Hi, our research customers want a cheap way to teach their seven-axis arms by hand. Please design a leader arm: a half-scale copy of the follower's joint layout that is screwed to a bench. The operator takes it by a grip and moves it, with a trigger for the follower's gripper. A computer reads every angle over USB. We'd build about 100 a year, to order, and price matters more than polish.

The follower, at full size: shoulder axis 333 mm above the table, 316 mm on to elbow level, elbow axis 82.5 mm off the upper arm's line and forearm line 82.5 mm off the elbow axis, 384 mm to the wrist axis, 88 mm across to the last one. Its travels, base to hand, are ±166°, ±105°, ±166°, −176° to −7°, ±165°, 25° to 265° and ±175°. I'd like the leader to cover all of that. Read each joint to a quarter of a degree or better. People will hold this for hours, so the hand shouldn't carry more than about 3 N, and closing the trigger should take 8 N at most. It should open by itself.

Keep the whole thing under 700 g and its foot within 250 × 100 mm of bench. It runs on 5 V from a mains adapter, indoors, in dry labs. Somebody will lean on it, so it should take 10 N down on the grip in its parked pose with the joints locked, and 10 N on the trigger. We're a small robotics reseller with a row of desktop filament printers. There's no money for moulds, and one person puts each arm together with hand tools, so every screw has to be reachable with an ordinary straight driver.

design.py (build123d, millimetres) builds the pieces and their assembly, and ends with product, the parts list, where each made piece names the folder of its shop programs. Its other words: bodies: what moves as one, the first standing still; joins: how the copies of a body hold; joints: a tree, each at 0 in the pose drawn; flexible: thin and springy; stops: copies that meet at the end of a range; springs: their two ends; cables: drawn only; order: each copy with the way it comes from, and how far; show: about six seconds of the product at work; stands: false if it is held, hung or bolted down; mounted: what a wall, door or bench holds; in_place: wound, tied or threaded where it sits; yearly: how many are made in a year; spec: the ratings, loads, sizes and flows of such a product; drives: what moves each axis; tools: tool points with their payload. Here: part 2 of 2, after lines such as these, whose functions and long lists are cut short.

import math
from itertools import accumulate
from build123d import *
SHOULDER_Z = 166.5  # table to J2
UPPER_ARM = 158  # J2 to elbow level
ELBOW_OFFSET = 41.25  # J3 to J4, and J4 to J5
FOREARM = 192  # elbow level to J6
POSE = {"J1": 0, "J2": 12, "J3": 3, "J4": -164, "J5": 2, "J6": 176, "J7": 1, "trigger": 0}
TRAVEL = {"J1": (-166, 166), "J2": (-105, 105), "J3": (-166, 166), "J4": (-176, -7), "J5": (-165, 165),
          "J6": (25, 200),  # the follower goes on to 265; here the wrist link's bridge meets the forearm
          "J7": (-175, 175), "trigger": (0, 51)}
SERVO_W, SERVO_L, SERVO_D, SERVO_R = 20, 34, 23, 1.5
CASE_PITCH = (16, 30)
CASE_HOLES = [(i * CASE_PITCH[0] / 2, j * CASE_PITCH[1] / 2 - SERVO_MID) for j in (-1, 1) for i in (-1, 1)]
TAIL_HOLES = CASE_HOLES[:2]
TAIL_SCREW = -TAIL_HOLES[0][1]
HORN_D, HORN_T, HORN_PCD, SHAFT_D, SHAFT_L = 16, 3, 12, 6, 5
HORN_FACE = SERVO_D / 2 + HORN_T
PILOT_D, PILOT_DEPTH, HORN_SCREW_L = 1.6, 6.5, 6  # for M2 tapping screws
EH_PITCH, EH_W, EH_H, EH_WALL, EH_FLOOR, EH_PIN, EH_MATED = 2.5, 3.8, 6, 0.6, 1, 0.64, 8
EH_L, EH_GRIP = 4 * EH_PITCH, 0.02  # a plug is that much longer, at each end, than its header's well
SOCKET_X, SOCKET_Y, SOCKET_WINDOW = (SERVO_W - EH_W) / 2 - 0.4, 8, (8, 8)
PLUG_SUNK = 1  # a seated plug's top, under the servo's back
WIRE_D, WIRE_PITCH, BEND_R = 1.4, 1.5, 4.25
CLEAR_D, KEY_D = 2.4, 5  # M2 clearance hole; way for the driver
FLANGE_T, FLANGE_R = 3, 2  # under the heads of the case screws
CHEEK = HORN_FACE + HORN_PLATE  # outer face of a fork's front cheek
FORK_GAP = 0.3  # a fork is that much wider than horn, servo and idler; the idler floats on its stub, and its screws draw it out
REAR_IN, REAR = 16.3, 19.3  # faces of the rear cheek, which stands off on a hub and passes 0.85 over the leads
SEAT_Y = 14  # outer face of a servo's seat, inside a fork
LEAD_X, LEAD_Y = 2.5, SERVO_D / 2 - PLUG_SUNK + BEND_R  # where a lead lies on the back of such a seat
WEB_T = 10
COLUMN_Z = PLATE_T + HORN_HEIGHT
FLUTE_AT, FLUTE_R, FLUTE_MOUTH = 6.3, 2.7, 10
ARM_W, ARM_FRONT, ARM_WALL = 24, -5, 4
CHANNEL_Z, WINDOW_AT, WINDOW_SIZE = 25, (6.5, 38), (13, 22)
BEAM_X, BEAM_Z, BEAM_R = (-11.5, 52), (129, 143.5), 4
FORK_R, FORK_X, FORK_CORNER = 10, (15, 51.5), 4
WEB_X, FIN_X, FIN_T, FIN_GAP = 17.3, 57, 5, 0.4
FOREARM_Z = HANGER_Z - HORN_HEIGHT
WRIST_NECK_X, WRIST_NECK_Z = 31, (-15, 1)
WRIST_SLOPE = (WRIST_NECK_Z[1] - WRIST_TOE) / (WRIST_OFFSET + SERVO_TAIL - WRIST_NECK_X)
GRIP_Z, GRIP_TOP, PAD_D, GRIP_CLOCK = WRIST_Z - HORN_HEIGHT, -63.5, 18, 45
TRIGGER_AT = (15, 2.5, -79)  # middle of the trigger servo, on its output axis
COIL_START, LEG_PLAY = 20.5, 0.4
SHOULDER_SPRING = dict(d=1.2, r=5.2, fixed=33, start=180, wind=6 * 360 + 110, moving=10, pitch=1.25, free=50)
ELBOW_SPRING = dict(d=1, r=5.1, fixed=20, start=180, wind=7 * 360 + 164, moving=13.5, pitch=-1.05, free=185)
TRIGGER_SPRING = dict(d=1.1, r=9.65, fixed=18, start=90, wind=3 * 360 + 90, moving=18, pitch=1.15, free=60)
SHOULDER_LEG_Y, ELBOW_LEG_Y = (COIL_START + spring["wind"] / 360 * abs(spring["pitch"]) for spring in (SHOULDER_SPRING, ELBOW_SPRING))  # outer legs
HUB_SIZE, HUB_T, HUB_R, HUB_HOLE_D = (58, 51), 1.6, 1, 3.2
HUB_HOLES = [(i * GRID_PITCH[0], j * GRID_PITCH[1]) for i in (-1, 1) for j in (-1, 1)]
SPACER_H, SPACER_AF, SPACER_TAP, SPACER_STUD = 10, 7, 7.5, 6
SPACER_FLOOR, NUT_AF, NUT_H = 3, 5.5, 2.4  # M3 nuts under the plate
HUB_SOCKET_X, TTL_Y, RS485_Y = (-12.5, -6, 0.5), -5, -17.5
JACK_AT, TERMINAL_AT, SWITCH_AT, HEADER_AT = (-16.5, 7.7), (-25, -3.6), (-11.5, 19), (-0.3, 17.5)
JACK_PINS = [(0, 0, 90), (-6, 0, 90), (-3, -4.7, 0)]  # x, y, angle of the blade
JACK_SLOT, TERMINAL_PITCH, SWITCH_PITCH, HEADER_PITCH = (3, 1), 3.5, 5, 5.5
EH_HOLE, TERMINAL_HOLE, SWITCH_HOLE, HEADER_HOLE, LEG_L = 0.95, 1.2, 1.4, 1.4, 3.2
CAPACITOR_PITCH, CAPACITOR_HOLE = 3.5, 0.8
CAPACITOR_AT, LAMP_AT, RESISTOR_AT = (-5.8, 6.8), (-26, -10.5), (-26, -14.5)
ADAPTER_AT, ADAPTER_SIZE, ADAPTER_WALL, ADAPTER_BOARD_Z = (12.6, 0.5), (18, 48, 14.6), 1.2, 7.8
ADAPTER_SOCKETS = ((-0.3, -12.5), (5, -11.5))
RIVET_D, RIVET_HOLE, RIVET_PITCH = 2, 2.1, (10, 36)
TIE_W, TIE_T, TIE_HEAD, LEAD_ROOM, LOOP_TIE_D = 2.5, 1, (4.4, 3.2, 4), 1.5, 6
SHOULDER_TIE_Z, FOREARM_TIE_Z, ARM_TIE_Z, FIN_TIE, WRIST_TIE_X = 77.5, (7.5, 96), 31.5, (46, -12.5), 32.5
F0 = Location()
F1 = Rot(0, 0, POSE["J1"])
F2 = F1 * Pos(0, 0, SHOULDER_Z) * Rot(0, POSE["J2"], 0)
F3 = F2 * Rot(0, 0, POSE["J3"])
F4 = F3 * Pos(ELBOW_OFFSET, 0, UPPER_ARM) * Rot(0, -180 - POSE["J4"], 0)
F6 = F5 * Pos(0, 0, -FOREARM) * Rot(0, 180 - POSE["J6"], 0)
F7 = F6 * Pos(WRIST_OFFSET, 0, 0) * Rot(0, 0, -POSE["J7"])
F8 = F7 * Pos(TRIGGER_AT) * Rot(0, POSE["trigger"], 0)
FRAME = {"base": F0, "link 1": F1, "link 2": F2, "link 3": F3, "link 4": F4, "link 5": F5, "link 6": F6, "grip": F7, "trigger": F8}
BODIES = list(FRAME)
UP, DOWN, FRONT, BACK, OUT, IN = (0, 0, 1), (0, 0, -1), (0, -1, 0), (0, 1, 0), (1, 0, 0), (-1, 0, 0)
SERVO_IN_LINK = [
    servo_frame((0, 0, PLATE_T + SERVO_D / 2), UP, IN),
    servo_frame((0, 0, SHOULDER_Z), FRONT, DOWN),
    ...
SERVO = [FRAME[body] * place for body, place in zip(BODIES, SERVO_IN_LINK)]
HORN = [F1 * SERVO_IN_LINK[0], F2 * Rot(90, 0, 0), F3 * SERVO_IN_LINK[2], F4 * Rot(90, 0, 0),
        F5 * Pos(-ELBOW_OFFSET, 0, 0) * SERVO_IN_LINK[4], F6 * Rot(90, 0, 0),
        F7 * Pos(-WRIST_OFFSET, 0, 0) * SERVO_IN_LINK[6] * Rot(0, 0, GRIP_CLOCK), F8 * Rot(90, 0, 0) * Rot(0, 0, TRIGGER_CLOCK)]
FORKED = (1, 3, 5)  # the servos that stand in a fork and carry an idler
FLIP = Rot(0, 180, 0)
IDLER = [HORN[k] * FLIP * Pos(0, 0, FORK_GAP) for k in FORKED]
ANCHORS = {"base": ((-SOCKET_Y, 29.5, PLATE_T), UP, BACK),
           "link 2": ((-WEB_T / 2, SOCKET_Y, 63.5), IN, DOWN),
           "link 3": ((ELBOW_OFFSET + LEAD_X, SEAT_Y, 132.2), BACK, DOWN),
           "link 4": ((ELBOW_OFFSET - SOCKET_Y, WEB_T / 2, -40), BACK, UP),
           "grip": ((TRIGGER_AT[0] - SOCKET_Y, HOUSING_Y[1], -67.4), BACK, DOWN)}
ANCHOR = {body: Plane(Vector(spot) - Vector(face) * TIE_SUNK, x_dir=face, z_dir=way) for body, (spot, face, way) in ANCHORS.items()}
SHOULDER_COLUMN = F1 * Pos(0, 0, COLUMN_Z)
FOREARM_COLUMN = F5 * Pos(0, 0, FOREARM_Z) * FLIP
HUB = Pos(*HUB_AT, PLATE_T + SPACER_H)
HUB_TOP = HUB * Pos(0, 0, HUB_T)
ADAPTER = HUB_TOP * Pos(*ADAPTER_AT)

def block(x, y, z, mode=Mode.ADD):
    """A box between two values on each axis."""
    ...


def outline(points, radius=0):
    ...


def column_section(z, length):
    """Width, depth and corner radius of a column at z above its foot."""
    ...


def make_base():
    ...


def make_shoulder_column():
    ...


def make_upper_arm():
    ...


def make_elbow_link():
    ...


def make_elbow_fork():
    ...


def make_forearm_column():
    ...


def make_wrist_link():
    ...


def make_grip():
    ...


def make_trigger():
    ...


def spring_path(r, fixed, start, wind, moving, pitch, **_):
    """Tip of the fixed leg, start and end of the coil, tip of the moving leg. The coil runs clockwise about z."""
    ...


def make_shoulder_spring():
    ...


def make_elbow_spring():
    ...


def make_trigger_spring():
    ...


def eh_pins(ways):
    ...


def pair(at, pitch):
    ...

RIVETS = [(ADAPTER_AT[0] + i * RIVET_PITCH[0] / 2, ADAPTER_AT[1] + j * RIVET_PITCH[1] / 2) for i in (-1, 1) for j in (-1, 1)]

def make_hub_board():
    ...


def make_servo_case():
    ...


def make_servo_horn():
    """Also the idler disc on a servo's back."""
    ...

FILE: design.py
def eh_socket(ways, legs=0):
    """JST EH top-entry header: the long way along y, a key slot in the +x wall."""
    length = (ways + 1) * EH_PITCH
    with BuildPart() as socket:
        block((-EH_W / 2, EH_W / 2), (-length / 2, length / 2), (0, EH_H))
        block((EH_WALL - EH_W / 2, EH_W / 2 - EH_WALL), (EH_WALL - length / 2, length / 2 - EH_WALL), (EH_FLOOR, EH_H), Mode.SUBTRACT)
        block((0, EH_W / 2), (2 - length / 2, length / 2 - 2), (3, EH_H), Mode.SUBTRACT)
        with BuildSketch(Plane.XY.offset(-legs)):
            with Locations(eh_pins(ways)):
                Rectangle(EH_PIN, EH_PIN)
        extrude(amount=legs + EH_H - 1)
    return socket.part


def make_bus_plug():
    """JST EHR-3, drawn as it sits in its header."""
    with BuildPart() as plug:
        block((EH_WALL - EH_W / 2, EH_W / 2 - EH_WALL), (EH_WALL - EH_GRIP - EH_L / 2, EH_L / 2 - EH_WALL + EH_GRIP), (EH_FLOOR, EH_H))
        block((0, EH_W / 2), (2.1 - EH_L / 2, EH_L / 2 - 2.1), (3.1, EH_H))
        block((-EH_W / 2, EH_W / 2), (0.25 - EH_L / 2, EH_L / 2 - 0.25), (EH_H, EH_MATED))
        for _, y in eh_pins(3):
            block((-EH_PIN / 2, EH_PIN / 2), (y - EH_PIN / 2, y + EH_PIN / 2), (EH_FLOOR, EH_H - 1), Mode.SUBTRACT)
            block((-0.9, 0.9), (y - 0.9, y + 0.9), (EH_MATED - 1.5, EH_MATED), Mode.SUBTRACT)
            block((EH_W / 2 - 0.4, EH_W / 2), (y - 0.5, y + 0.5), (3.6, 5.4), Mode.SUBTRACT)
    return plug.part


def legs(spots, d):
    with BuildPart(mode=Mode.PRIVATE) as pins:
        with BuildSketch():
            with Locations(spots):
                Circle(d / 2)
        extrude(amount=-LEG_L)
    return pins.part


def make_barrel_jack():
    """For a 5.5 x 2.5 plug, centre positive; the mouth faces -x."""
    with BuildPart() as jack:
        block((-13.7, -10.2), (-4.5, 4.5), (0, 11))
        block((-10.2, 0.7), (-4.5, 4.5), (0, 6.5))
        with BuildSketch(Plane.YZ.offset(-10.2)):
            with Locations((0, 6.5)):
                Circle(4.2)
        extrude(amount=10.9)
        with BuildSketch(Plane.YZ.offset(-13.7)):
            with Locations((0, 6.5)):
                Circle(3.15)
                Circle(1.25, mode=Mode.SUBTRACT)
        extrude(amount=10, mode=Mode.SUBTRACT)
        for x, y, angle in JACK_PINS:
            with Locations(Pos(x, y, 1 - LEG_L / 2) * Rot(0, 0, angle)):
                Box(2.4, 0.6, LEG_L + 2)
    return jack.part


def make_screw_terminal():
    with BuildPart() as terminal:
        with BuildSketch(Plane.XZ):
            add(outline([(-4.4, 0), (3.1, 0), (3.1, 6), (2.2, 9), (-2.6, 9), (-4.4, 5.5)]))
        extrude(amount=TERMINAL_PITCH, both=True)
        for _, y in pair((0, 0), TERMINAL_PITCH):
            with Locations((0, y, 9)):
                Hole(1.3, 1.5)
            block((-4.4, 0), (y - 1.1, y + 1.1), (1.5, 4.5), Mode.SUBTRACT)
        add(legs(pair((0, 0), TERMINAL_PITCH), 1))
    return terminal.part


def make_rocker_switch():
    with BuildPart() as switch:
        block((-4, 4), (-5.3, 5.3), (0, 8.5))
        block((-4.5, 4.5), (-5.8, 5.8), (8.5, 9.7))
        with BuildSketch(Plane.YZ):
            add(outline([(-4.3, 9.7), (4.3, 9.7), (4.3, 10.2), (0, 10.6), (-3.9, 12.3)]))
        extrude(amount=3, both=True)
        add(legs(pair((0, 0), SWITCH_PITCH), 1.2))
    return switch.part


def make_power_header():
    """Molex Mini-Fit Jr. 5566-02A."""
    with BuildPart() as header:
        block((-2.7, 2.7), (-5, 4.8), (0, 12.8))
        block((-1.7, 1.7), (-6.2, -5), (8, 10.5))
        for y in (-2.1, 2.1):
            block((-1.9, 1.9), (y - 1.8, y + 1.8), (3, 12.8), Mode.SUBTRACT)
        add(legs(pair((0, 0), HEADER_PITCH), 1.2))
    return header.part


def make_capacitor():
    with BuildPart() as can:
        Cylinder(4, 8, align=(Align.CENTER, Align.CENTER, Align.MIN))
        fillet(can.edges().filter_by(GeomType.CIRCLE), 0.5)
        add(legs(pair((0, 0), CAPACITOR_PITCH), 0.6))
    return can.part


def make_adapter_case():
    width, length, height = ADAPTER_SIZE
    with BuildPart() as case:
        with BuildSketch():
            RectangleRounded(width, length, 2.5)
        extrude(amount=height)
        fillet(case.edges().group_by(Axis.Z)[-1], 1)
        with BuildSketch(Plane.XY.offset(2)):
            RectangleRounded(width - 2 * ADAPTER_WALL, length - 2 * ADAPTER_WALL, 1.5)
        extrude(amount=height - 2 - ADAPTER_WALL, mode=Mode.SUBTRACT)
        # Posts under its board, bored for the rivets
        with BuildSketch():
            with GridLocations(*RIVET_PITCH, 2, 2):
                Circle(2)
        extrude(amount=ADAPTER_BOARD_Z)
        with BuildSketch():
            with GridLocations(*RIVET_PITCH, 2, 2):
                Circle(RIVET_D / 2)
        extrude(amount=5, mode=Mode.SUBTRACT)
        for (x, y), ways in zip(ADAPTER_SOCKETS, (3, 4)):
            half = (ways + 1) * EH_PITCH / 2 + 0.2
            block((x - EH_W / 2 - 0.2, x + EH_W / 2 + 0.2), (y - half, y + half), (height - 2, height), Mode.SUBTRACT)
        # Mouth of the micro-USB socket
        block((-4, 4), (length / 2 - 2, length / 2), (ADAPTER_BOARD_Z + HUB_T, ADAPTER_BOARD_Z + HUB_T + 3), Mode.SUBTRACT)
    return case.part


def make_adapter_board():
    width, length = (v - 2 * ADAPTER_WALL - 0.4 for v in ADAPTER_SIZE[:2])
    with BuildPart() as board:
        with BuildSketch():
            RectangleRounded(width, length, 1.5)
        extrude(amount=HUB_T)
        block((-3.75, 3.75), (length / 2 - 5, length / 2), (HUB_T, HUB_T + 2.6))
        block((-3.5, 3.5), (4, 11), (HUB_T, HUB_T + 1.4))
        for x in (-4, 3):
            block((x - 2, x + 2), (-3.5, 1.5), (HUB_T, HUB_T + 1.5))
    return board.part


def make_push_rivet():
    with BuildPart() as rivet:
        Cylinder(2.2, 1, align=(Align.CENTER, Align.CENTER, Align.MAX))
        Cylinder(RIVET_D / 2, HUB_T + 4, align=(Align.CENTER, Align.CENTER, Align.MIN))
    return rivet.part


def make_spacer():
    with BuildPart() as spacer:
        with BuildSketch() as hexagon:
            RegularPolygon(SPACER_AF / 2, 6, major_radius=False)
            fillet(hexagon.vertices(), 1)
        extrude(amount=SPACER_H)
        Cylinder(1.5, SPACER_STUD, align=(Align.CENTER, Align.CENTER, Align.MAX))
        with Locations((0, 0, SPACER_H)):
            Hole(1.5, SPACER_TAP)
    return spacer.part


def make_spacer_nut():
    with BuildPart() as nut:
        with BuildSketch():
            RegularPolygon(NUT_AF / 2, 6, major_radius=False)
            Circle(1.5, mode=Mode.SUBTRACT)
        extrude(amount=NUT_H)
    return nut.part


def pan_screw(d, length, head_d, head_h, point):
    with BuildPart() as screw:
        with BuildSketch(Plane.XZ):
            with BuildLine():
                Polyline((head_d / 2, head_h / 2), (head_d / 2, 0), (d / 2, 0), (d / 2, point[1] - length), (point[0] / 2, -length), (0, -length), (0, head_h), (head_d / 3, head_h))
                TangentArc((head_d / 3, head_h), (head_d / 2, head_h / 2), tangent=(1, -0.3))
            make_face()
        revolve(axis=Axis.Z)
        with BuildSketch(Plane.XY.offset(head_h)):
            Rectangle(d, d / 4)
            Rectangle(d / 4, d)
        extrude(amount=-head_h / 2, mode=Mode.SUBTRACT)
    return screw.part


def cable_tie(inside, lock):
    """A tie drawn tight round the outline inside; lock: where its head sits on that outline, and the way it faces."""
    with BuildPart() as tie:
        with BuildSketch():
            add(inside)
            offset(amount=TIE_T)
            add(inside, mode=Mode.SUBTRACT)
        extrude(amount=TIE_W / 2, both=True)
        with Locations(Pos(*lock[:2]) * Rot(0, 0, lock[2] - 90) * Pos(0, 0.3, 0)):
            Box(*TIE_HEAD, align=(Align.CENTER, Align.MIN, Align.CENTER))
    return tie.part


def column_tie(z, length):
    """Round a column and the leads behind it."""
    w, d, r = column_section(z + TIE_W / 2, length)
    w0, d0, _ = column_section(z - TIE_W / 2, length)
    w, d = max(w, w0), max(d, d0)
    with BuildSketch(mode=Mode.PRIVATE) as inside:
        with Locations((0, LEAD_ROOM / 2)):
            RectangleRounded(w, d + LEAD_ROOM, r)
    return cable_tie(inside.sketch, (0, d / 2 + LEAD_ROOM, 90))


def box_tie(u, v, lock):
    return cable_tie(outline([(u[0], v[0]), (u[1], v[0]), (u[1], v[1]), (u[0], v[1])]), lock)


def beam_tie(hole_y, face_y, height):
    """Through a screw-access hole and round the back of a beam, over a lead."""
    return box_tie((hole_y + KEY_D / 2 - 0.4, face_y + LEAD_ROOM), (-height / 2, height / 2), (face_y + LEAD_ROOM, 3 - height / 2, 0))


def make_fin_tie():
    web, fin = WEB_T / 2, FIN_T / 2
    return cable_tie(outline([(FIN_TIE[0], -web), (FORK_X[1], -web - LEAD_ROOM), (FIN_X, -web), (FIN_X, fin), (FORK_X[1], web), (FIN_TIE[0], web)]), (FIN_TIE[0] + 3, web, 90))


def make_loop_tie():
    with BuildSketch(mode=Mode.PRIVATE) as inside:
        Circle(LOOP_TIE_D / 2)
    return cable_tie(inside.sketch, (LOOP_TIE_D / 2, 0, 0))


# ================================================================ Where the small pieces go
def socket_place(servo, s):
    """The socket on the +x (1) or -x (-1) side of a servo; it opens toward the servo's back."""
    return SERVO[servo] * Pos(s * SOCKET_X, -SOCKET_Y, EH_MATED + PLUG_SUNK - SERVO_D / 2) * (Rot(180, 0, 0) if s > 0 else Rot(0, 180, 0))


def ring(place, z):
    return [place * spot for spot in (Rot(0, 0, 90 * k) * Pos(HORN_PCD / 2, 0, z) for k in range(4))]


def case_screws(k):
    if k in FORKED:
        return [SERVO[k] * turn * Pos(x, y, SEAT_Y) for turn in (Location(), FLIP) for x, y in TAIL_HOLES]
    return [SERVO[k] * FLIP * Pos(x, y, SERVO_D / 2 + FLANGE_T) for x, y in CASE_HOLES]


HUB_TTL = [HUB_TOP * Pos(x, TTL_Y) for x in HUB_SOCKET_X]
ADAPTER_SOCKET = [ADAPTER * Pos(x, y, ADAPTER_BOARD_Z + HUB_T) for x, y in ADAPTER_SOCKETS]
SERVO_PLUGS = [(k, s) for k in range(7) for s in (-1, 1)] + [(7, 1)]
PLUGS = [socket_place(k, s) for k, s in SERVO_PLUGS] + [HUB_TTL[0], HUB_TTL[1], ADAPTER_SOCKET[0]]
SPRING_AT = {"Shoulder spring": F1 * Pos(0, -COIL_START, SHOULDER_Z) * Rot(90, 0, 0),
             "Elbow spring": F3 * Pos(ELBOW_OFFSET, -ELBOW_LEG_Y, UPPER_ARM) * Rot(90, 0, 0),
             "Trigger spring": F7 * Pos(TRIGGER_AT) * Pos(0, -SERVO_D / 2 - 0.75, 0) * Rot(90, 0, 0)}
WRIST_LEAN = math.degrees(math.atan(WRIST_SLOPE))
WRIST_WEB = (WRIST_NECK_Z[1] - WRIST_NECK_Z[0]) * math.cos(math.radians(WRIST_LEAN))
ACROSS_X = Location(Plane.YZ)
LOOP_TIES = [("base", (-89, 1, 60), (1, 0.25, -0.3)), ("base", (-115.3, -14.5, 45), (0.2, 0.15, 1)), ("link 6", (38, 4, 22.5), (1, 0, 0.35))]

if __name__ == "__main__":
    servo_case, servo_horn, servo_socket, bus_plug = make_servo_case(), make_servo_horn(), eh_socket(3), make_bus_plug()
    horn_screw, case_screw = pan_screw(2, HORN_SCREW_L, 3.8, 1.66, (1.5, 0.25)), pan_screw(2, 8, 3.8, 1.66, (0.4, 1.6))
    board_screw, spacer_nut = pan_screw(3, 8, 5.6, 2.4, (2.3, 0.36)), make_spacer_nut()
    ttl_socket, rs485_socket, spacer, push_rivet = eh_socket(3, LEG_L), eh_socket(4, LEG_L), make_spacer(), make_push_rivet()
    loop_tie = make_loop_tie()
    assembly = Compound(children=[
        F0 * make_base(),  # Base-1
        SHOULDER_COLUMN * make_shoulder_column(),  # Shoulder column-1
        F2 * make_upper_arm(),  # Upper arm-1
        F3 * make_elbow_link(),  # Elbow link-1
        F4 * make_elbow_fork(),  # Elbow fork-1
        FOREARM_COLUMN * make_forearm_column(),  # Forearm column-1
        F6 * make_wrist_link(),  # Wrist link-1
        F7 * make_grip(),  # Grip-1
        F8 * make_trigger(),  # Trigger-1
        SPRING_AT["Shoulder spring"] * make_shoulder_spring(),  # Shoulder spring-1
        SPRING_AT["Elbow spring"] * make_elbow_spring(),  # Elbow spring-1
        SPRING_AT["Trigger spring"] * make_trigger_spring(),  # Trigger spring-1
        *[place * servo_case for place in SERVO[:7]],  # Servo case
        *[place * servo_horn for place in HORN[:7]],  # Servo horn
        *[socket_place(k, s) * servo_socket for k in range(7) for s in (-1, 1)],  # Servo socket
        SERVO[7] * servo_case,  # Trigger servo case-1
        HORN[7] * servo_horn,  # Trigger servo horn-1
        *[socket_place(7, s) * servo_socket for s in (-1, 1)],  # Trigger servo socket
        *[place * servo_horn for place in IDLER],  # Idler
        *[spot * horn_screw for place in HORN + IDLER for spot in ring(place, CHEEK)],  # Horn screw
        *[spot * case_screw for k in range(8) for spot in case_screws(k)],  # Case screw
        *[place * bus_plug for place in PLUGS],  # Bus plug
        HUB * make_hub_board(),  # Hub board-1
        *[place * ttl_socket for place in HUB_TTL],  # TTL socket
        *[HUB_TOP * Pos(x, RS485_Y) * rs485_socket for x in HUB_SOCKET_X],  # RS485 socket
        HUB_TOP * Pos(*JACK_AT) * make_barrel_jack(),  # Barrel jack-1
        HUB_TOP * Pos(*TERMINAL_AT) * make_screw_terminal(),  # Screw terminal-1
        HUB_TOP * Pos(*SWITCH_AT) * make_rocker_switch(),  # Rocker switch-1
        HUB_TOP * Pos(*HEADER_AT) * make_power_header(),  # Power header-1
        HUB_TOP * Pos(*CAPACITOR_AT) * make_capacitor(),  # Capacitor-1
        ADAPTER * make_adapter_case(),  # Adapter case-1
        ADAPTER * Pos(0, 0, ADAPTER_BOARD_Z) * make_adapter_board(),  # Adapter board-1
        ADAPTER_SOCKET[0] * eh_socket(3),  # Adapter TTL socket-1
        ADAPTER_SOCKET[1] * eh_socket(4),  # Adapter RS485 socket-1
        *[HUB * Pos(x, y) * push_rivet for x, y in RIVETS],  # Push rivet
        *[HUB * Pos(x, y, -SPACER_H) * spacer for x, y in HUB_HOLES],  # Spacer
        *[HUB_TOP * Pos(x, y) * board_screw for x, y in HUB_HOLES],  # Board screw
        *[HUB * Pos(x, y, -SPACER_H - SPACER_FLOOR - NUT_H) * spacer_nut for x, y in HUB_HOLES],  # Spacer nut
        SHOULDER_COLUMN * Pos(0, 0, SHOULDER_TIE_Z) * column_tie(SHOULDER_TIE_Z, SHOULDER_Z - COLUMN_Z),  # Shoulder tie-1
        F2 * Pos(0, 0, ARM_TIE_Z) * box_tie((-ARM_W / 2 - LEAD_ROOM, ARM_W / 2), (ARM_FRONT, WINDOW_AT[0] - WINDOW_SIZE[0] / 2), (ARM_W / 2, ARM_FRONT + 1, 0)),  # Upper arm tie-1
        F3 * Pos(0, 0, sum(BEAM_Z) / 2) * ACROSS_X * beam_tie(FLUTE_AT, SEAT_Y, BEAM_Z[1] - BEAM_Z[0]),  # Elbow tie-1
        F4 * Pos(ELBOW_OFFSET - TAIL_SCREW, 0, 0) * ACROSS_X * beam_tie(CASE_PITCH[0] / 2, REAR, 2 * FORK_R),  # Fork tie-1
        F4 * Pos(0, 0, FIN_TIE[1]) * make_fin_tie(),  # Fin tie-1
        FOREARM_COLUMN * Pos(0, 0, FOREARM_TIE_Z[0]) * column_tie(FOREARM_TIE_Z[0], FOREARM + FOREARM_Z),  # Upper forearm tie-1
        FOREARM_COLUMN * Pos(0, 0, FOREARM_TIE_Z[1]) * column_tie(FOREARM_TIE_Z[1], FOREARM + FOREARM_Z),  # Lower forearm tie-1
        F6 * Pos(WRIST_TIE_X, 0, WRIST_NECK_Z[0] - WRIST_SLOPE * (WRIST_TIE_X - WRIST_NECK_X)) * Rot(0, WRIST_LEAN, 0) * ACROSS_X * box_tie((-WEB_T / 2 - LEAD_ROOM, WEB_T / 2 + LEAD_ROOM), (0, WRIST_WEB), (-WEB_T / 2 - 1, 0, -90)),  # Wrist tie-1
        *[FRAME[body] * Location(Plane(spot, z_dir=way)) * Rot(0, 0, 150) * loop_tie for body, spot, way in LOOP_TIES],  # Loop tie
        *[FRAME[body] * Location(plane) * loop_tie for body, plane in ANCHOR.items()],  # Anchor tie
    ])


# ================================================================ Leads
def at(frame, *point):
    return [round(v, 3) for v in (frame * Pos(*point)).position]


def along(frame, *way):
    return ((frame * Pos(*way)).position - frame.position).normalized()


def plug(body, place, heading=None, rise=0):
    """The middle wire's first points and headings out of a plug, and the step from pin to pin. With a heading, the wires rise so far and make a quarter bend onto it."""
    mouth, up = Vector(at(place, 0, 0, EH_MATED)), along(place, *UP)
    stops = [(mouth - up * 0.4, up)] + ([(mouth + up * rise, up)] if rise else [])
    for a in map(math.radians, (45, 90) if heading else ()):
        flat = along(place, *heading)
        stops.append((mouth + up * rise + (up * math.sin(a) + flat * (1 - math.cos(a))) * BEND_R, up * math.cos(a) + flat * math.sin(a)))
    return body, stops, along(place, *BACK) * EH_PITCH


def lead(start, way, end):
    """The three wires of a bus lead (ground, 5 V, data), pin to pin.
    start, end: plugs; way: (body, x, y, z) in that link's frame, with the way the flat lead lies where that matters."""
    points = [start[1][-1][0], *(Vector(at(FRAME[body], x, y, z)) for body, x, y, z, *_ in way), end[1][-1][0]]
    flats = [start[2], *(along(FRAME[body], *flat[0]) if flat else None for body, _, _, _, *flat in way), end[2]]
    steps = [b - a for a, b in zip(points, points[1:])]
    heads = [start[1][-1][1], *((a.normalized() * b.length + b.normalized() * a.length).normalized() for a, b in zip(steps, steps[1:])), -end[1][-1][1]]
    run = [0, *accumulate(step.length for step in steps)]
    # Carried along untwisted first, then twisted evenly from one given lie to the next; a half turn that the pins ask goes into the longest stretch
    across = [flats[0] - heads[0] * flats[0].dot(heads[0])]
    for before, head in zip(heads, heads[1:]):
        across.append((across[-1] - (before + head) * (across[-1].dot(head) / (1 + before.dot(head)))).normalized())
    given = [k for k, flat in enumerate(flats) if flat]
    asked = [math.atan2(across[k].cross(flats[k]).dot(heads[k]), across[k].dot(flats[k])) for k in given]
    turns = [math.remainder(b - a, math.pi) for a, b in zip(asked, asked[1:])]
    if math.cos(sum(turns) - asked[-1]) < 0:
        longest = max(range(len(turns)), key=lambda n: run[given[n + 1]] - run[given[n]])
        turns[longest] -= math.copysign(math.pi, turns[longest])
    stops = [(start[0], point, head, start[2]) for point, head in start[1]]
    for k, (body, *_) in enumerate(way, 1):
        twist = sum(turn * min(max((run[k] - run[a]) / (run[b] - run[a]), 0), 1) for turn, a, b in zip(turns, given, given[1:]))
        fanned = (k == 1 and len(start[1]) == 1) or (k == len(way) and len(end[1]) == 1)
        lie = across[k] * math.cos(twist) + heads[k].cross(across[k]) * math.sin(twist)
        stops.append((body, points[k], heads[k], lie * (WIRE_PITCH + 0.5 * fanned)))
    stops += [(end[0], point, -head, end[2]) for point, head in reversed(end[1])]
    return [{"d": WIRE_D, "finish": "black plastic",
             "through": [[body, [round(v, 2) for v in point + step * pin], [round(v, 3) for v in head]] for body, point, head, step in stops]} for pin in (-1, 0, 1)]


def servo_plug(k, s, inward=1):
    """In a fork the wires bend over toward the servo's tail, at the slant that lays them side by side."""
    slant = WIRE_PITCH / EH_PITCH
    return plug(BODIES[k], socket_place(k, s), (-inward * slant, s * math.sqrt(1 - slant ** 2), 0) if k in FORKED else None)


def on(body, *points):
    return [(body, *p) for p in points]


def behind(k, s):
    """From that bend down the back of a forked servo's seat, between its screws, where the fork never comes."""
    return on(BODIES[k], at(SERVO_IN_LINK[k], s * 3.7, -13.6, -LEAD_Y), (*at(SERVO_IN_LINK[k], s * LEAD_X, -17.1, -LEAD_Y), OUT))


def held(body, spot, face, way, turn=0):
    """A lead that runs that way under the tie at a spot of a face, and then bends away from the face by so many degrees."""
    face, way = Vector(face), Vector(way)
    middle, flat, r = Vector(spot) + face * (LEAD_ROOM / 2), tuple(face.cross(way)), 6
    arc = [middle + way * (2 + r * math.sin(a)) + face * r * (1 - math.cos(a)) for a in map(math.radians, range(0, turn + 1, 45))]
    return on(body, *[(*point, flat) for point in (middle - way * 2, middle, *arc)])


(ARCH, ARCH_WAY), (RISER, RISER_WAY), (BUNCH, BUNCH_WAY) = ((Vector(spot), Vector(way).normalized()) for _, spot, way in LOOP_TIES)
SHOULDER_BACK = (column_section(SHOULDER_TIE_Z - TIE_W / 2, SHOULDER_Z - COLUMN_Z)[1] / 2, COLUMN_Z + SHOULDER_TIE_Z)
FOREARM_BACK = [(column_section(z - TIE_W / 2, FOREARM + FOREARM_Z)[1] / 2, FOREARM_Z - z) for z in FOREARM_TIE_Z]
BUNCH_FLAT = tuple(BUNCH_WAY.cross(Vector(BACK)))
WRIST_WAY = (math.cos(math.radians(WRIST_LEAN)), 0, -math.sin(math.radians(WRIST_LEAN)))


def tied(spot, way, beside, layer):
    """Two points of a flat lead that lies in that layer of the bundle under a loop tie, running that way."""
    flat = way.cross(Vector(beside)).normalized()
    return [(*(spot + flat.cross(way) * layer * WIRE_PITCH + way * step), tuple(flat)) for step in (-2, 2)]


# Each loop runs from a tie on one link to a tie on the next, and is at least a tenth longer than its joint's whole range asks. It hangs behind the links
LEADS = [
    lead(plug("base", ADAPTER_SOCKET[0]),
         on("base", (-93.5, -17.5, 45.5), (-89.5, -8, 45), (-85, 1, 44.5), (-80.5, 4, 51), *tied(ARCH, -ARCH_WAY, UP, -0.5), (-100, -4.5, 61), (-108.5, -10, 56), *tied(RISER, -RISER_WAY, OUT, 0.5), (-113.7, -15.5, 36)),
         plug("base", HUB_TTL[1])),
    lead(plug("base", HUB_TTL[0]),
         on("base", (-118.8, -15.5, 36), *tied(RISER, RISER_WAY, OUT, -0.5), (-109.5, -10, 57.5), (-100.5, -4.5, 62.5), *tied(ARCH, ARCH_WAY, UP, 0.5), (-74, 1, 57.5), (-64.5, 0, 50), (-60.5, 0, 38), (-60.5, 0, 22),
            (-61, 0, 10, BACK), (-54.5, 0, 3.3, BACK), (-38, 0, 3.3), (-25, 0.5, 3.3, BACK), (-15, 0.3, 2.4)),
         servo_plug(0, 1)),
    lead(servo_plug(0, -1),
         on("base", (-8, 9.1, 4, OUT), (-8, 13, 2.2), (-8, 17.2, 4.2), (-8, 19.8, 8.4), (-8, 23.4, 11)) + held("base", *ANCHORS["base"]) + on("base", (-8.5, 39, 12), (-14, 54, 17))
         + on("link 1", (-22, 66, 33), (-19, 56, 54), (-9, 35, 69), (0, 20, 88), (LEAD_X, 15.5, 104)) + held("link 1", (LEAD_X, *SHOULDER_BACK), BACK, UP) + on("link 1", (LEAD_X, LEAD_Y, 140, OUT)) + behind(1, 1)[::-1],
         servo_plug(1, 1)),
    lead(servo_plug(1, -1),
         behind(1, -1) + on("link 1", (-LEAD_X, LEAD_Y, 140, OUT)) + held("link 1", (-LEAD_X, *SHOULDER_BACK), BACK, DOWN, 180) + on("link 1", (-4, 28, 130), (-10, 36, 154))
         + on("link 2", (-15, 35, 10), (-14.5, 27, 20), (-13.4, 16, 22.5), (-13, 5, 22.6, UP), (-12.8, -0.4, 24.8)) + held("link 2", (-ARM_W / 2, ARM_FRONT / 2, ARM_TIE_Z), IN, UP)
         + on("link 2", (-13, 1.8, 41.3), (-6.3, 6.3, 43.3), (0.2, 6.5, 37.5, BACK), (7.8, 6.5, 32, BACK), (14.7, 6.5, 37.5), (14, 6.5, 48), (9, 7.5, 59)),
         servo_plug(2, -1)),
    lead(servo_plug(2, 1),
         on("link 2", (-6.7, 8, 69.5)) + held("link 2", *ANCHORS["link 2"], 90) + on("link 2", (-20, 8, 58), (-30, 8, 61.5), (-38, 8, 67.5), (-42.5, 9, 79), (-42.5, 10, 95))
         + on("link 3", (-39, 14, 110), (-32.5, 16, 123.5), (-22, 17, 132.5), (-10, 15.6, 135.5)) + held("link 3", (0, SEAT_Y, 136), BACK, OUT)
         + on("link 3", (12, LEAD_Y, 136.5, UP), (21, LEAD_Y, 138.5), (26.5, LEAD_Y, 141.6), (29.3, LEAD_Y, 144.4)),
         servo_plug(3, -1, inward=-1)),

    lead(servo_plug(3, 1),
         behind(3, 1) + held("link 3", *ANCHORS["link 3"], 180) + on("link 3", (41, 28, 143))
         + on("link 4", (-4, 34, -2), (1, 31, 4.5), (9, 23, 3.5)) + held("link 4", (ELBOW_OFFSET - TAIL_SCREW, REAR, 2), BACK, OUT)
         + on("link 4", (35, 20.4, 4, UP), (48.5, 21, 6), (56.5, 14.5, 5.5), (59.3, 5, 1), (58.4, -2.6, -4.5),
              (54.2, -4.7, -10.5, (1, 0.3, 0)), (53.8, -4.8, -14.5, (1, 0.3, 0)), (51, -7.5, -23), (45, -8, -33), (36.5, -7.7, -43)),
         servo_plug(4, -1)),
    lead(servo_plug(4, 1),
         on("link 4", (33.25, 6.9, -47.5)) + held("link 4", *ANCHORS["link 4"], 90) + on("link 4", (32, 20, -33.5), (29, 32, -41), (25.5, 43, -54))
         + on("link 5", (-13, 44, -69), (-5, 33, -76.5)) + held("link 5", (0, *FOREARM_BACK[0]), BACK, UP, 90)[::-1]
         + on("link 5", (0, 13.5, -105), (0, 11.5, -135, OUT), (-1.5, 13.5, -155), (-LEAD_X, LEAD_Y, -168, OUT)) + behind(5, 1)[::-1],
         servo_plug(5, 1)),
    lead(servo_plug(5, -1),
         behind(5, -1) + held("link 5", (LEAD_X, *FOREARM_BACK[1]), BACK, UP, 180)[2:] + on("link 5", (0, 28, -183), (0.5, 32.5, -192))
         + on("link 6", (8.5, 34.2, -2), (15, 29, 5), (20.5, 19, 14), (28.5, 10, 19), *tied(BUNCH, BUNCH_WAY, BACK, 1), (46.5, 8.9, 25.5, BUNCH_FLAT), (51, 8, 27), (53, 4, 27.7), (51, 0, 27), (46.5, -0.9, 25.5, BUNCH_FLAT), *tied(BUNCH, -BUNCH_WAY, BACK, -1), (32, -3, 14), (32, -7, 0))
         + held("link 6", (37.5, -WEB_T / 2, -8.5), FRONT, WRIST_WAY) + on("link 6", (46, -7.3, -15), (51, -7.7, -22.5)),
         servo_plug(6, 1)),
    lead(servo_plug(6, -1),
         on("link 6", (52, 7.7, -15), (53.5, 8, -1), (57, 8, 12), (54, 7, 20), (47, 4.5, 23.5), *tied(BUNCH, -BUNCH_WAY, BACK, 0), (31, 6.5, 15), (31.5, 7.5, 0))
         + held("link 6", (37.5, WEB_T / 2, -8.5), BACK, WRIST_WAY, 45) + on("link 6", (45.5, 13, -16.5), (43.5, 21, -23), (39, 34, -35), (35, 48, -48))
         + on("grip", (-6, 48, -59), (2, 38, -60)) + held("grip", *ANCHORS["grip"][:2], UP, 90)[::-1] + on("grip", (7, 19.4, -75.5)),
         plug("grip", socket_place(7, 1), IN, rise=2.2)),
]


# ================================================================ Product
def copies(name, *numbers):
    return [f"{name}-{n}" for n in numbers]


def four(name, k):
    return copies(name, *range(4 * k + 1, 4 * k + 5))


def servo_fixed(k):
    return (copies("Servo case", k + 1) + copies("Servo socket", 2 * k + 1, 2 * k + 2)) if k < 7 else (copies("Trigger servo case", 1) + copies("Trigger servo socket", 1, 2))


def servo_output(k):
    return f"Servo horn-{k + 1}" if k < 7 else "Trigger servo horn-1"


def servo_plugs(k):
    return [f"Bus plug-{n}" for n, (servo, _) in enumerate(SERVO_PLUGS, 1) if servo == k]


def idler(k):
    """The idler on a servo's back, and its four screws."""
    return (copies("Idler", FORKED.index(k) + 1), four("Horn screw", 8 + FORKED.index(k))) if k in FORKED else ([], [])


LINKS = ["Base-1", "Shoulder column-1", "Upper arm-1", "Elbow link-1", "Elbow fork-1", "Forearm column-1", "Wrist link-1", "Grip-1", "Trigger-1"]
TIES = {"Shoulder tie-1": 1, "Upper arm tie-1": 2, "Elbow tie-1": 3, "Fork tie-1": 4, "Fin tie-1": 4, "Upper forearm tie-1": 5, "Lower forearm tie-1": 5, "Wrist tie-1": 6}
ANCHOR_TIES = {f"Anchor tie-{n}": body for n, body in enumerate(ANCHORS, 1)}
SPRINGS = {"Shoulder spring": (1, SHOULDER_SPRING), "Elbow spring": (3, ELBOW_SPRING), "Trigger spring": (7, TRIGGER_SPRING)}
HUB_PARTS = copies("TTL socket", 1, 2, 3) + copies("RS485 socket", 1, 2, 3) + ["Barrel jack-1", "Screw terminal-1", "Rocker switch-1", "Power header-1", "Capacitor-1"]
ADAPTER_PARTS = ["Adapter case-1", "Adapter board-1", "Adapter TTL socket-1", "Adapter RS485 socket-1"]
AXES = list(zip(POSE, BODIES, BODIES[1:], (UP, BACK, UP, FRONT, DOWN, FRONT, DOWN, BACK)))
ARM_SERVO, TRIGGER_SERVO = "DYNAMIXEL XL330-M288-T bus servo, 5 V, 288.4:1, 12-bit encoder", "DYNAMIXEL XL330-M077-T bus servo, 5 V, 77.5:1, 12-bit encoder"
USB_ADAPTER = "U2D2 USB to DYNAMIXEL bus adapter"
TIE = {"bought": "cable tie 2.5 mm", "material": "PA6", "finish": "black plastic", "flexible": True, "grams": 0.2}


def bodies():
    lists = {body: [link] for body, link in zip(BODIES, LINKS)}
    for k, (parent, child) in enumerate(zip(BODIES, BODIES[1:])):
        lists[parent] += servo_fixed(k) + four("Case screw", k) + servo_plugs(k)
        lists[child] += [servo_output(k)] + four("Horn screw", k) + sum(idler(k), [])
    for tie, k in TIES.items():
        lists[BODIES[k]].append(tie)
    for n, (body, _, _) in enumerate(LOOP_TIES, 1):
        lists[body].append(f"Loop tie-{n}")
    for tie, body in ANCHOR_TIES.items():
        lists[body].append(tie)
    for name, (k, _) in SPRINGS.items():
        lists[BODIES[k]].append(f"{name}-1")
    return lists


def put(names, frame, way, travel):
    return {"put": names, "from": [round(v, 4) for v in along(frame, *way)], "travel": travel}


def route(names, frame, *moves):
    return {"put": names, "path": [[round(v, 3) for v in along(frame, *move) * Vector(move).length] for move in moves]}


def servo_unit(k):
    return servo_fixed(k) + [servo_output(k)]


def case_steps(k):
    screws = four("Case screw", k)
    return [put(screws[:2], SERVO[k], UP, 12), put(screws[2:], SERVO[k], DOWN, 12)] if k in FORKED else [put(screws, SERVO[k], DOWN, 12)]


def plug_steps(k):
    """The plugs of the J3 servo come in by the channels of the upper arm."""
    return [route([name], SERVO[k], (0, 0, -14), (15 * s, 0, 0)) if k == 2 else put([name], SERVO[k], DOWN, 20) for name, s in zip(servo_plugs(k), (-1, 1))]


def flange_steps(k):
    """A roll joint's servo onto its link."""
    return [put(servo_unit(k), SERVO[k], UP, 45), *case_steps(k), *plug_steps(k)]


def horn_steps(k, way):
    """The next link onto a servo's horn."""
    return [put([LINKS[k + 1]], FRAME[BODIES[k + 1]], way, 40), put(four("Horn screw", k), SERVO[k], UP, 10)]


def fork_steps(k, fork, way):
    """Plugs and idler into a servo, and the fork over it, with the idler pushed home."""
    (disc,), screws = idler(k)
    return [*plug_steps(k), put([disc], SERVO[k], DOWN, 12),
            {**put([fork], FRAME[BODIES[k + 1]], way, 40), "aside": {disc: [round(v, 3) for v in along(SERVO[k], *UP) * FORK_GAP]}},
            put(four("Horn screw", k), SERVO[k], UP, 14), put(screws, SERVO[k], DOWN, 10)]


def sprung_steps(k, fork, way, spring):
    """Servo, fork and spring are built aside; the slack spring goes straight over its boss. The fork is then turned until the fixed leg points along
    the servo (J2 = -38: no wind; J4 = -7: 1 N on the leg), and the servo is lowered into its seat, which runs that leg into its hole."""
    return [{"group": BODIES[k + 1], "steps": [{"put": servo_unit(k)}, *fork_steps(k, fork, way), put([spring], SERVO[k], UP, 15)]},
            put([f"@{BODIES[k + 1]}"], SERVO[k], BACK, 45), *case_steps(k)]


def printed(folder, finish):
    return {"folder": folder, "material": "PLA", "finish": finish}


def bought(name, material, finish, grams):
    return {"bought": name, "material": material, "finish": finish, "grams": grams}


# Supply: one rail of 5 V, 5 A from a mains adapter into the barrel jack (or the screw terminal or power header), through the rocker switch
# and a resettable fuse to pin 2 of the bus. The fuse holds 1.6 A and is sure to trip at 2.8 A, under the 3 A of plugs and leads and well within the adapter.
# In use all eight draw 0.14 A. With torque on they share the 1.6 A, which is one stall; a heavier draw that lasts trips the fuse.
# Bus: ground, 5 V and half-duplex data; each servo holds its own driver and 12-bit encoder, and draws 17 mA idle, 1.47 A stalled. There are no brakes.
# Lead 1 adapter - hub, 2 hub - J1, 3 J1 - J2, 4 J2 - J3, 5 J3 - J4, 6 J4 - J5, 7 J5 - J6, 8 J6 - J7, 9 J7 - trigger. The adapter draws from USB.
# The rocker switch cuts all eight servos; the emergency stop belongs to the follower's cell.
product = {
    "name": "Teleoperation leader arm",
    "yearly": 100,
    "pieces": {
        "Base": printed("base", "black plastic"),
        "Shoulder column": printed("shoulder_column", "white plastic"),
        "Upper arm": printed("upper_arm", "white plastic"),
        "Elbow link": printed("elbow_link", "white plastic"),
        "Elbow fork": printed("elbow_fork", "white plastic"),
        "Forearm column": printed("forearm_column", "white plastic"),
        "Wrist link": printed("wrist_link", "white plastic"),
        "Grip": printed("grip", "black plastic"),
        "Trigger": printed("trigger", "#ee3a4c plastic"),
        **{name: {"folder": name.lower().replace(" ", "_"), "material": "spring steel", "finish": "steel", "flexible": True} for name in SPRINGS},
        "Hub board": {"folder": "hub_board", "material": "FR4", "finish": "blue solder mask"},
        "Servo case": bought(ARM_SERVO, "PA6-GF30", "black plastic", 16.6),
        "Servo horn": bought(ARM_SERVO, "acetal (POM)", "black plastic", 1),
        "Servo socket": bought(ARM_SERVO, "PA6", "white plastic", 0.2),
        "Trigger servo case": bought(TRIGGER_SERVO, "PA6-GF30", "black plastic", 16.6),
        "Trigger servo horn": bought(TRIGGER_SERVO, "acetal (POM)", "black plastic", 1),
        "Trigger servo socket": bought(TRIGGER_SERVO, "PA6", "white plastic", 0.2),
        "Idler": bought("X330 idler disc of the FPX330-H101 set", "acetal (POM)", "black plastic", 1),
        # The horn is 3 mm deep and takes no more screw than that, so its screws have blunt ends
        "Horn screw": {**bought("pan-head tapping screw M2 x 6, blunt end", "mild steel S235", "blackened steel", 0.25),
                       "threads": [{"male": True, "d": 2, "pitch": -0.6, "from": [0, 0, 0], "to": [0, 0, -HORN_SCREW_L]}]},
        "Case screw": {"bought": "TAPPING 2x8", "finish": "blackened steel"},
        "Bus plug": bought("JST EHR-3 plug of a bus lead", "PA6", "white plastic", 0.3),
        "TTL socket": bought("JST B3B-EH-A header", "PA6", "white plastic", 0.2),
        "RS485 socket": bought("JST B4B-EH-A header", "PA6", "white plastic", 0.3),
        "Barrel jack": bought("DC barrel jack 5.5 x 2.5, 5 A", "PBT-GF30", "black plastic", 1.5),
        "Screw terminal": bought("screw terminal, 2 poles at 3.5 mm, 10 A", "PA6", "#5fa878 plastic", 1.2),
        "Rocker switch": bought("rocker switch for boards, SPST 6 A", "PA6", "black plastic", 1.5),
        "Power header": bought("Molex Mini-Fit Jr. 5566-02A header", "PA6", "#d8d8d4 plastic", 0.8),
        "Capacitor": bought("polymer capacitor 470 uF 16 V, 8 x 8", "aluminium 1050-H14", "aluminium", 0.6),
        "Adapter case": bought(USB_ADAPTER, "PC", "clear", 5),
        "Adapter board": bought(USB_ADAPTER, "FR4", "#40566a plastic", 3.5),
        "Adapter TTL socket": bought(USB_ADAPTER, "PA6", "white plastic", 0.2),
        "Adapter RS485 socket": bought(USB_ADAPTER, "PA6", "white plastic", 0.3),
        "Push rivet": bought("nylon push rivet 2 mm", "PA6", "white plastic", 0.05),
        "Spacer": {**bought("nylon hexagon spacer M3 x 10 with a 6 mm stud", "PA6", "white plastic", 0.4),
                   "threads": [{"male": False, "d": 3, "pitch": 0.5, "from": [0, 0, SPACER_H], "to": [0, 0, SPACER_H - SPACER_TAP]},
                               {"male": True, "d": 3, "pitch": 0.5, "from": [0, 0, 0], "to": [0, 0, -SPACER_STUD]}]},
        "Board screw": {"bought": "ISO7045 M3x8", "finish": "blackened steel"},
        "Spacer nut": {"bought": "ISO4032 M3", "finish": "zinc steel"},
        **{tie[:-2]: TIE for tie in TIES},
        "Loop tie": TIE,
        "Anchor tie": TIE,
    },
    "bodies": bodies(),
    "joins": [*([part, "Hub board-1", "solder"] for part in HUB_PARTS),
              *([rivet, "Adapter case-1", "press"] for rivet in four("Push rivet", 0)),
              *([f"Bus plug-{n}", socket, "press"] for n, socket in enumerate(copies("Servo socket", *range(1, 15)) + ["Trigger servo socket-2", "TTL socket-1", "TTL socket-2", "Adapter TTL socket-1"], 1)),
              *([tie, LINKS[k], "tie"] for tie, k in TIES.items()),
              *([tie, LINKS[BODIES.index(body)], "tie"] for tie, body in ANCHOR_TIES.items())],
    # J2, J4 (folded) and J6 (raised) meet 1 to 1.5 degrees past their ranges. The roll joints turn on bare horns: the wrap of their leads limits them,
    # and each such loop is tied to both links, so that no plug takes the pull
    "joints": [{"name": name, "type": "hinge", "on": parent, "moves": child, "at": at(servo, 0, 0, HORN_FACE), "axis": list(along(FRAME[child], *axis)),
                "range": [end - POSE[name] for end in TRAVEL[name]]} for (name, parent, child, axis), servo in zip(AXES, SERVO)],
    "stops": [{"joint": "trigger", "at": end, "between": ["Trigger-1", "Grip-1"]} for end in TRAVEL["trigger"]],
    # Peak is stall at 5 V, rated a fifth of it. Stretched level, the arm weighs more on J2 than that servo and its spring hold.
    # In use the servos only read the angles, with their torque off: the hand carries and moves every joint, and their gears damp it
    "drives": [{"joint": name, "by": [servo_fixed(k)[0], servo_output(k)], "brake": False,
                **({"rated": 0.1, "peak": 0.52, "speed": 618} if k < 7 else {"rated": 0.04, "peak": 0.21, "speed": 2280})} for k, name in enumerate(POSE)],
    "tools": [{"on": "Grip-1", "at": at(F7, 0, 0, GRIP_Z), "payload_kg": 0}],
    "springs": [{"copy": f"{name}-1", "from": [BODIES[k], at(SPRING_AT[name], *spring_path(**sizes)[0])], "to": [BODIES[k + 1], at(SPRING_AT[name], *spring_path(**sizes)[3])]}
                for name, (k, sizes) in SPRINGS.items()],
    "cables": [wire for wires in LEADS for wire in wires],
    "order": [
        {"put": ["Base-1"]},
        *flange_steps(0), *horn_steps(0, UP),
        # The J3 servo goes on while the driver can still pass through the empty fork
        {"group": "upper arm", "steps": [{"put": ["Upper arm-1"]}, *flange_steps(2)]},
        *sprung_steps(1, "@upper arm", UP, "Shoulder spring-1"),
        *horn_steps(2, UP),
        *sprung_steps(3, "Elbow fork-1", OUT, "Elbow spring-1"),
        *flange_steps(4), *horn_steps(4, DOWN),
        put(servo_unit(5), SERVO[5], BACK, 45), *case_steps(5), *fork_steps(5, "Wrist link-1", OUT),
        *flange_steps(6), *horn_steps(6, DOWN),
        # The slack spring is shut in between servo and trigger; the bay's roof and rib wind it as the three are pushed home
        {"group": "trigger unit", "steps": [{"put": servo_unit(7)}, put(["Trigger spring-1"], SERVO[7], UP, 10), *horn_steps(7, FRONT)]},
        route(["@trigger unit"], F7, (1.5, 0, -1.2), (25, 0, -50)), *case_steps(7), *plug_steps(7),
        put(four("Spacer", 0), F0, UP, 15),
        put(four("Spacer nut", 0), F0, DOWN, 15),
        {"group": "hub", "steps": [{"put": ["Hub board-1"]}, put(HUB_PARTS, F0, UP, 20), put(ADAPTER_PARTS, F0, UP, 20), put(four("Push rivet", 0), F0, DOWN, 10)]},
        put(["@hub"], F0, UP, 30),
        put(four("Board screw", 0), F0, UP, 20),
        put(copies("Bus plug", 16, 17, 18), F0, UP, 20),
        # The leads go in with their plugs, and are tied last
        {"put": list(TIES) + list(ANCHOR_TIES) + copies("Loop tie", 1, 2, 3), "in_place": "tied"},
    ],
    "show": [{"move": {"J2": -14, "J4": 45, "J6": -10}, "seconds": 1},
             {"move": {"J1": -40, "J2": 22, "J3": -15, "J4": 52, "J5": -15, "J6": -30, "J7": -40}, "seconds": 1.2},
             {"move": {"trigger": 45}, "seconds": 0.4},
             {"move": {"J1": 0, "J2": -10, "J3": 0, "J4": 80, "J5": 0, "J6": -75, "J7": 0}, "seconds": 1},
             {"move": {"J1": 45, "J2": 20, "J3": 20, "J4": 52, "J5": 20, "J6": -32, "J7": 60}, "seconds": 1.1},
             {"move": {"trigger": 0}, "seconds": 0.4},
             {"move": {"J1": 0, "J2": 0, "J3": 0, "J4": 0, "J5": 0, "J6": 0, "J7": 0}, "seconds": 1.2}],
    "stands": False,
    "mounted": ["Base-1"],  # by four screws of the user's, or a clamp; loose, it stands only while the grip rests on the table
    "spec": {"grams": 525,
             "volts": 5,
             # A rough hand on the grip and a finger on the trigger. The grip's load is taken with the joints locked; in use they give way under about 2 N
             "loads": [{"on": "Grip-1", "newtons": 10, "way": [0, 0, -1]}, {"on": "Trigger-1", "newtons": 10, "way": [-1, 0, 0]}]},
}
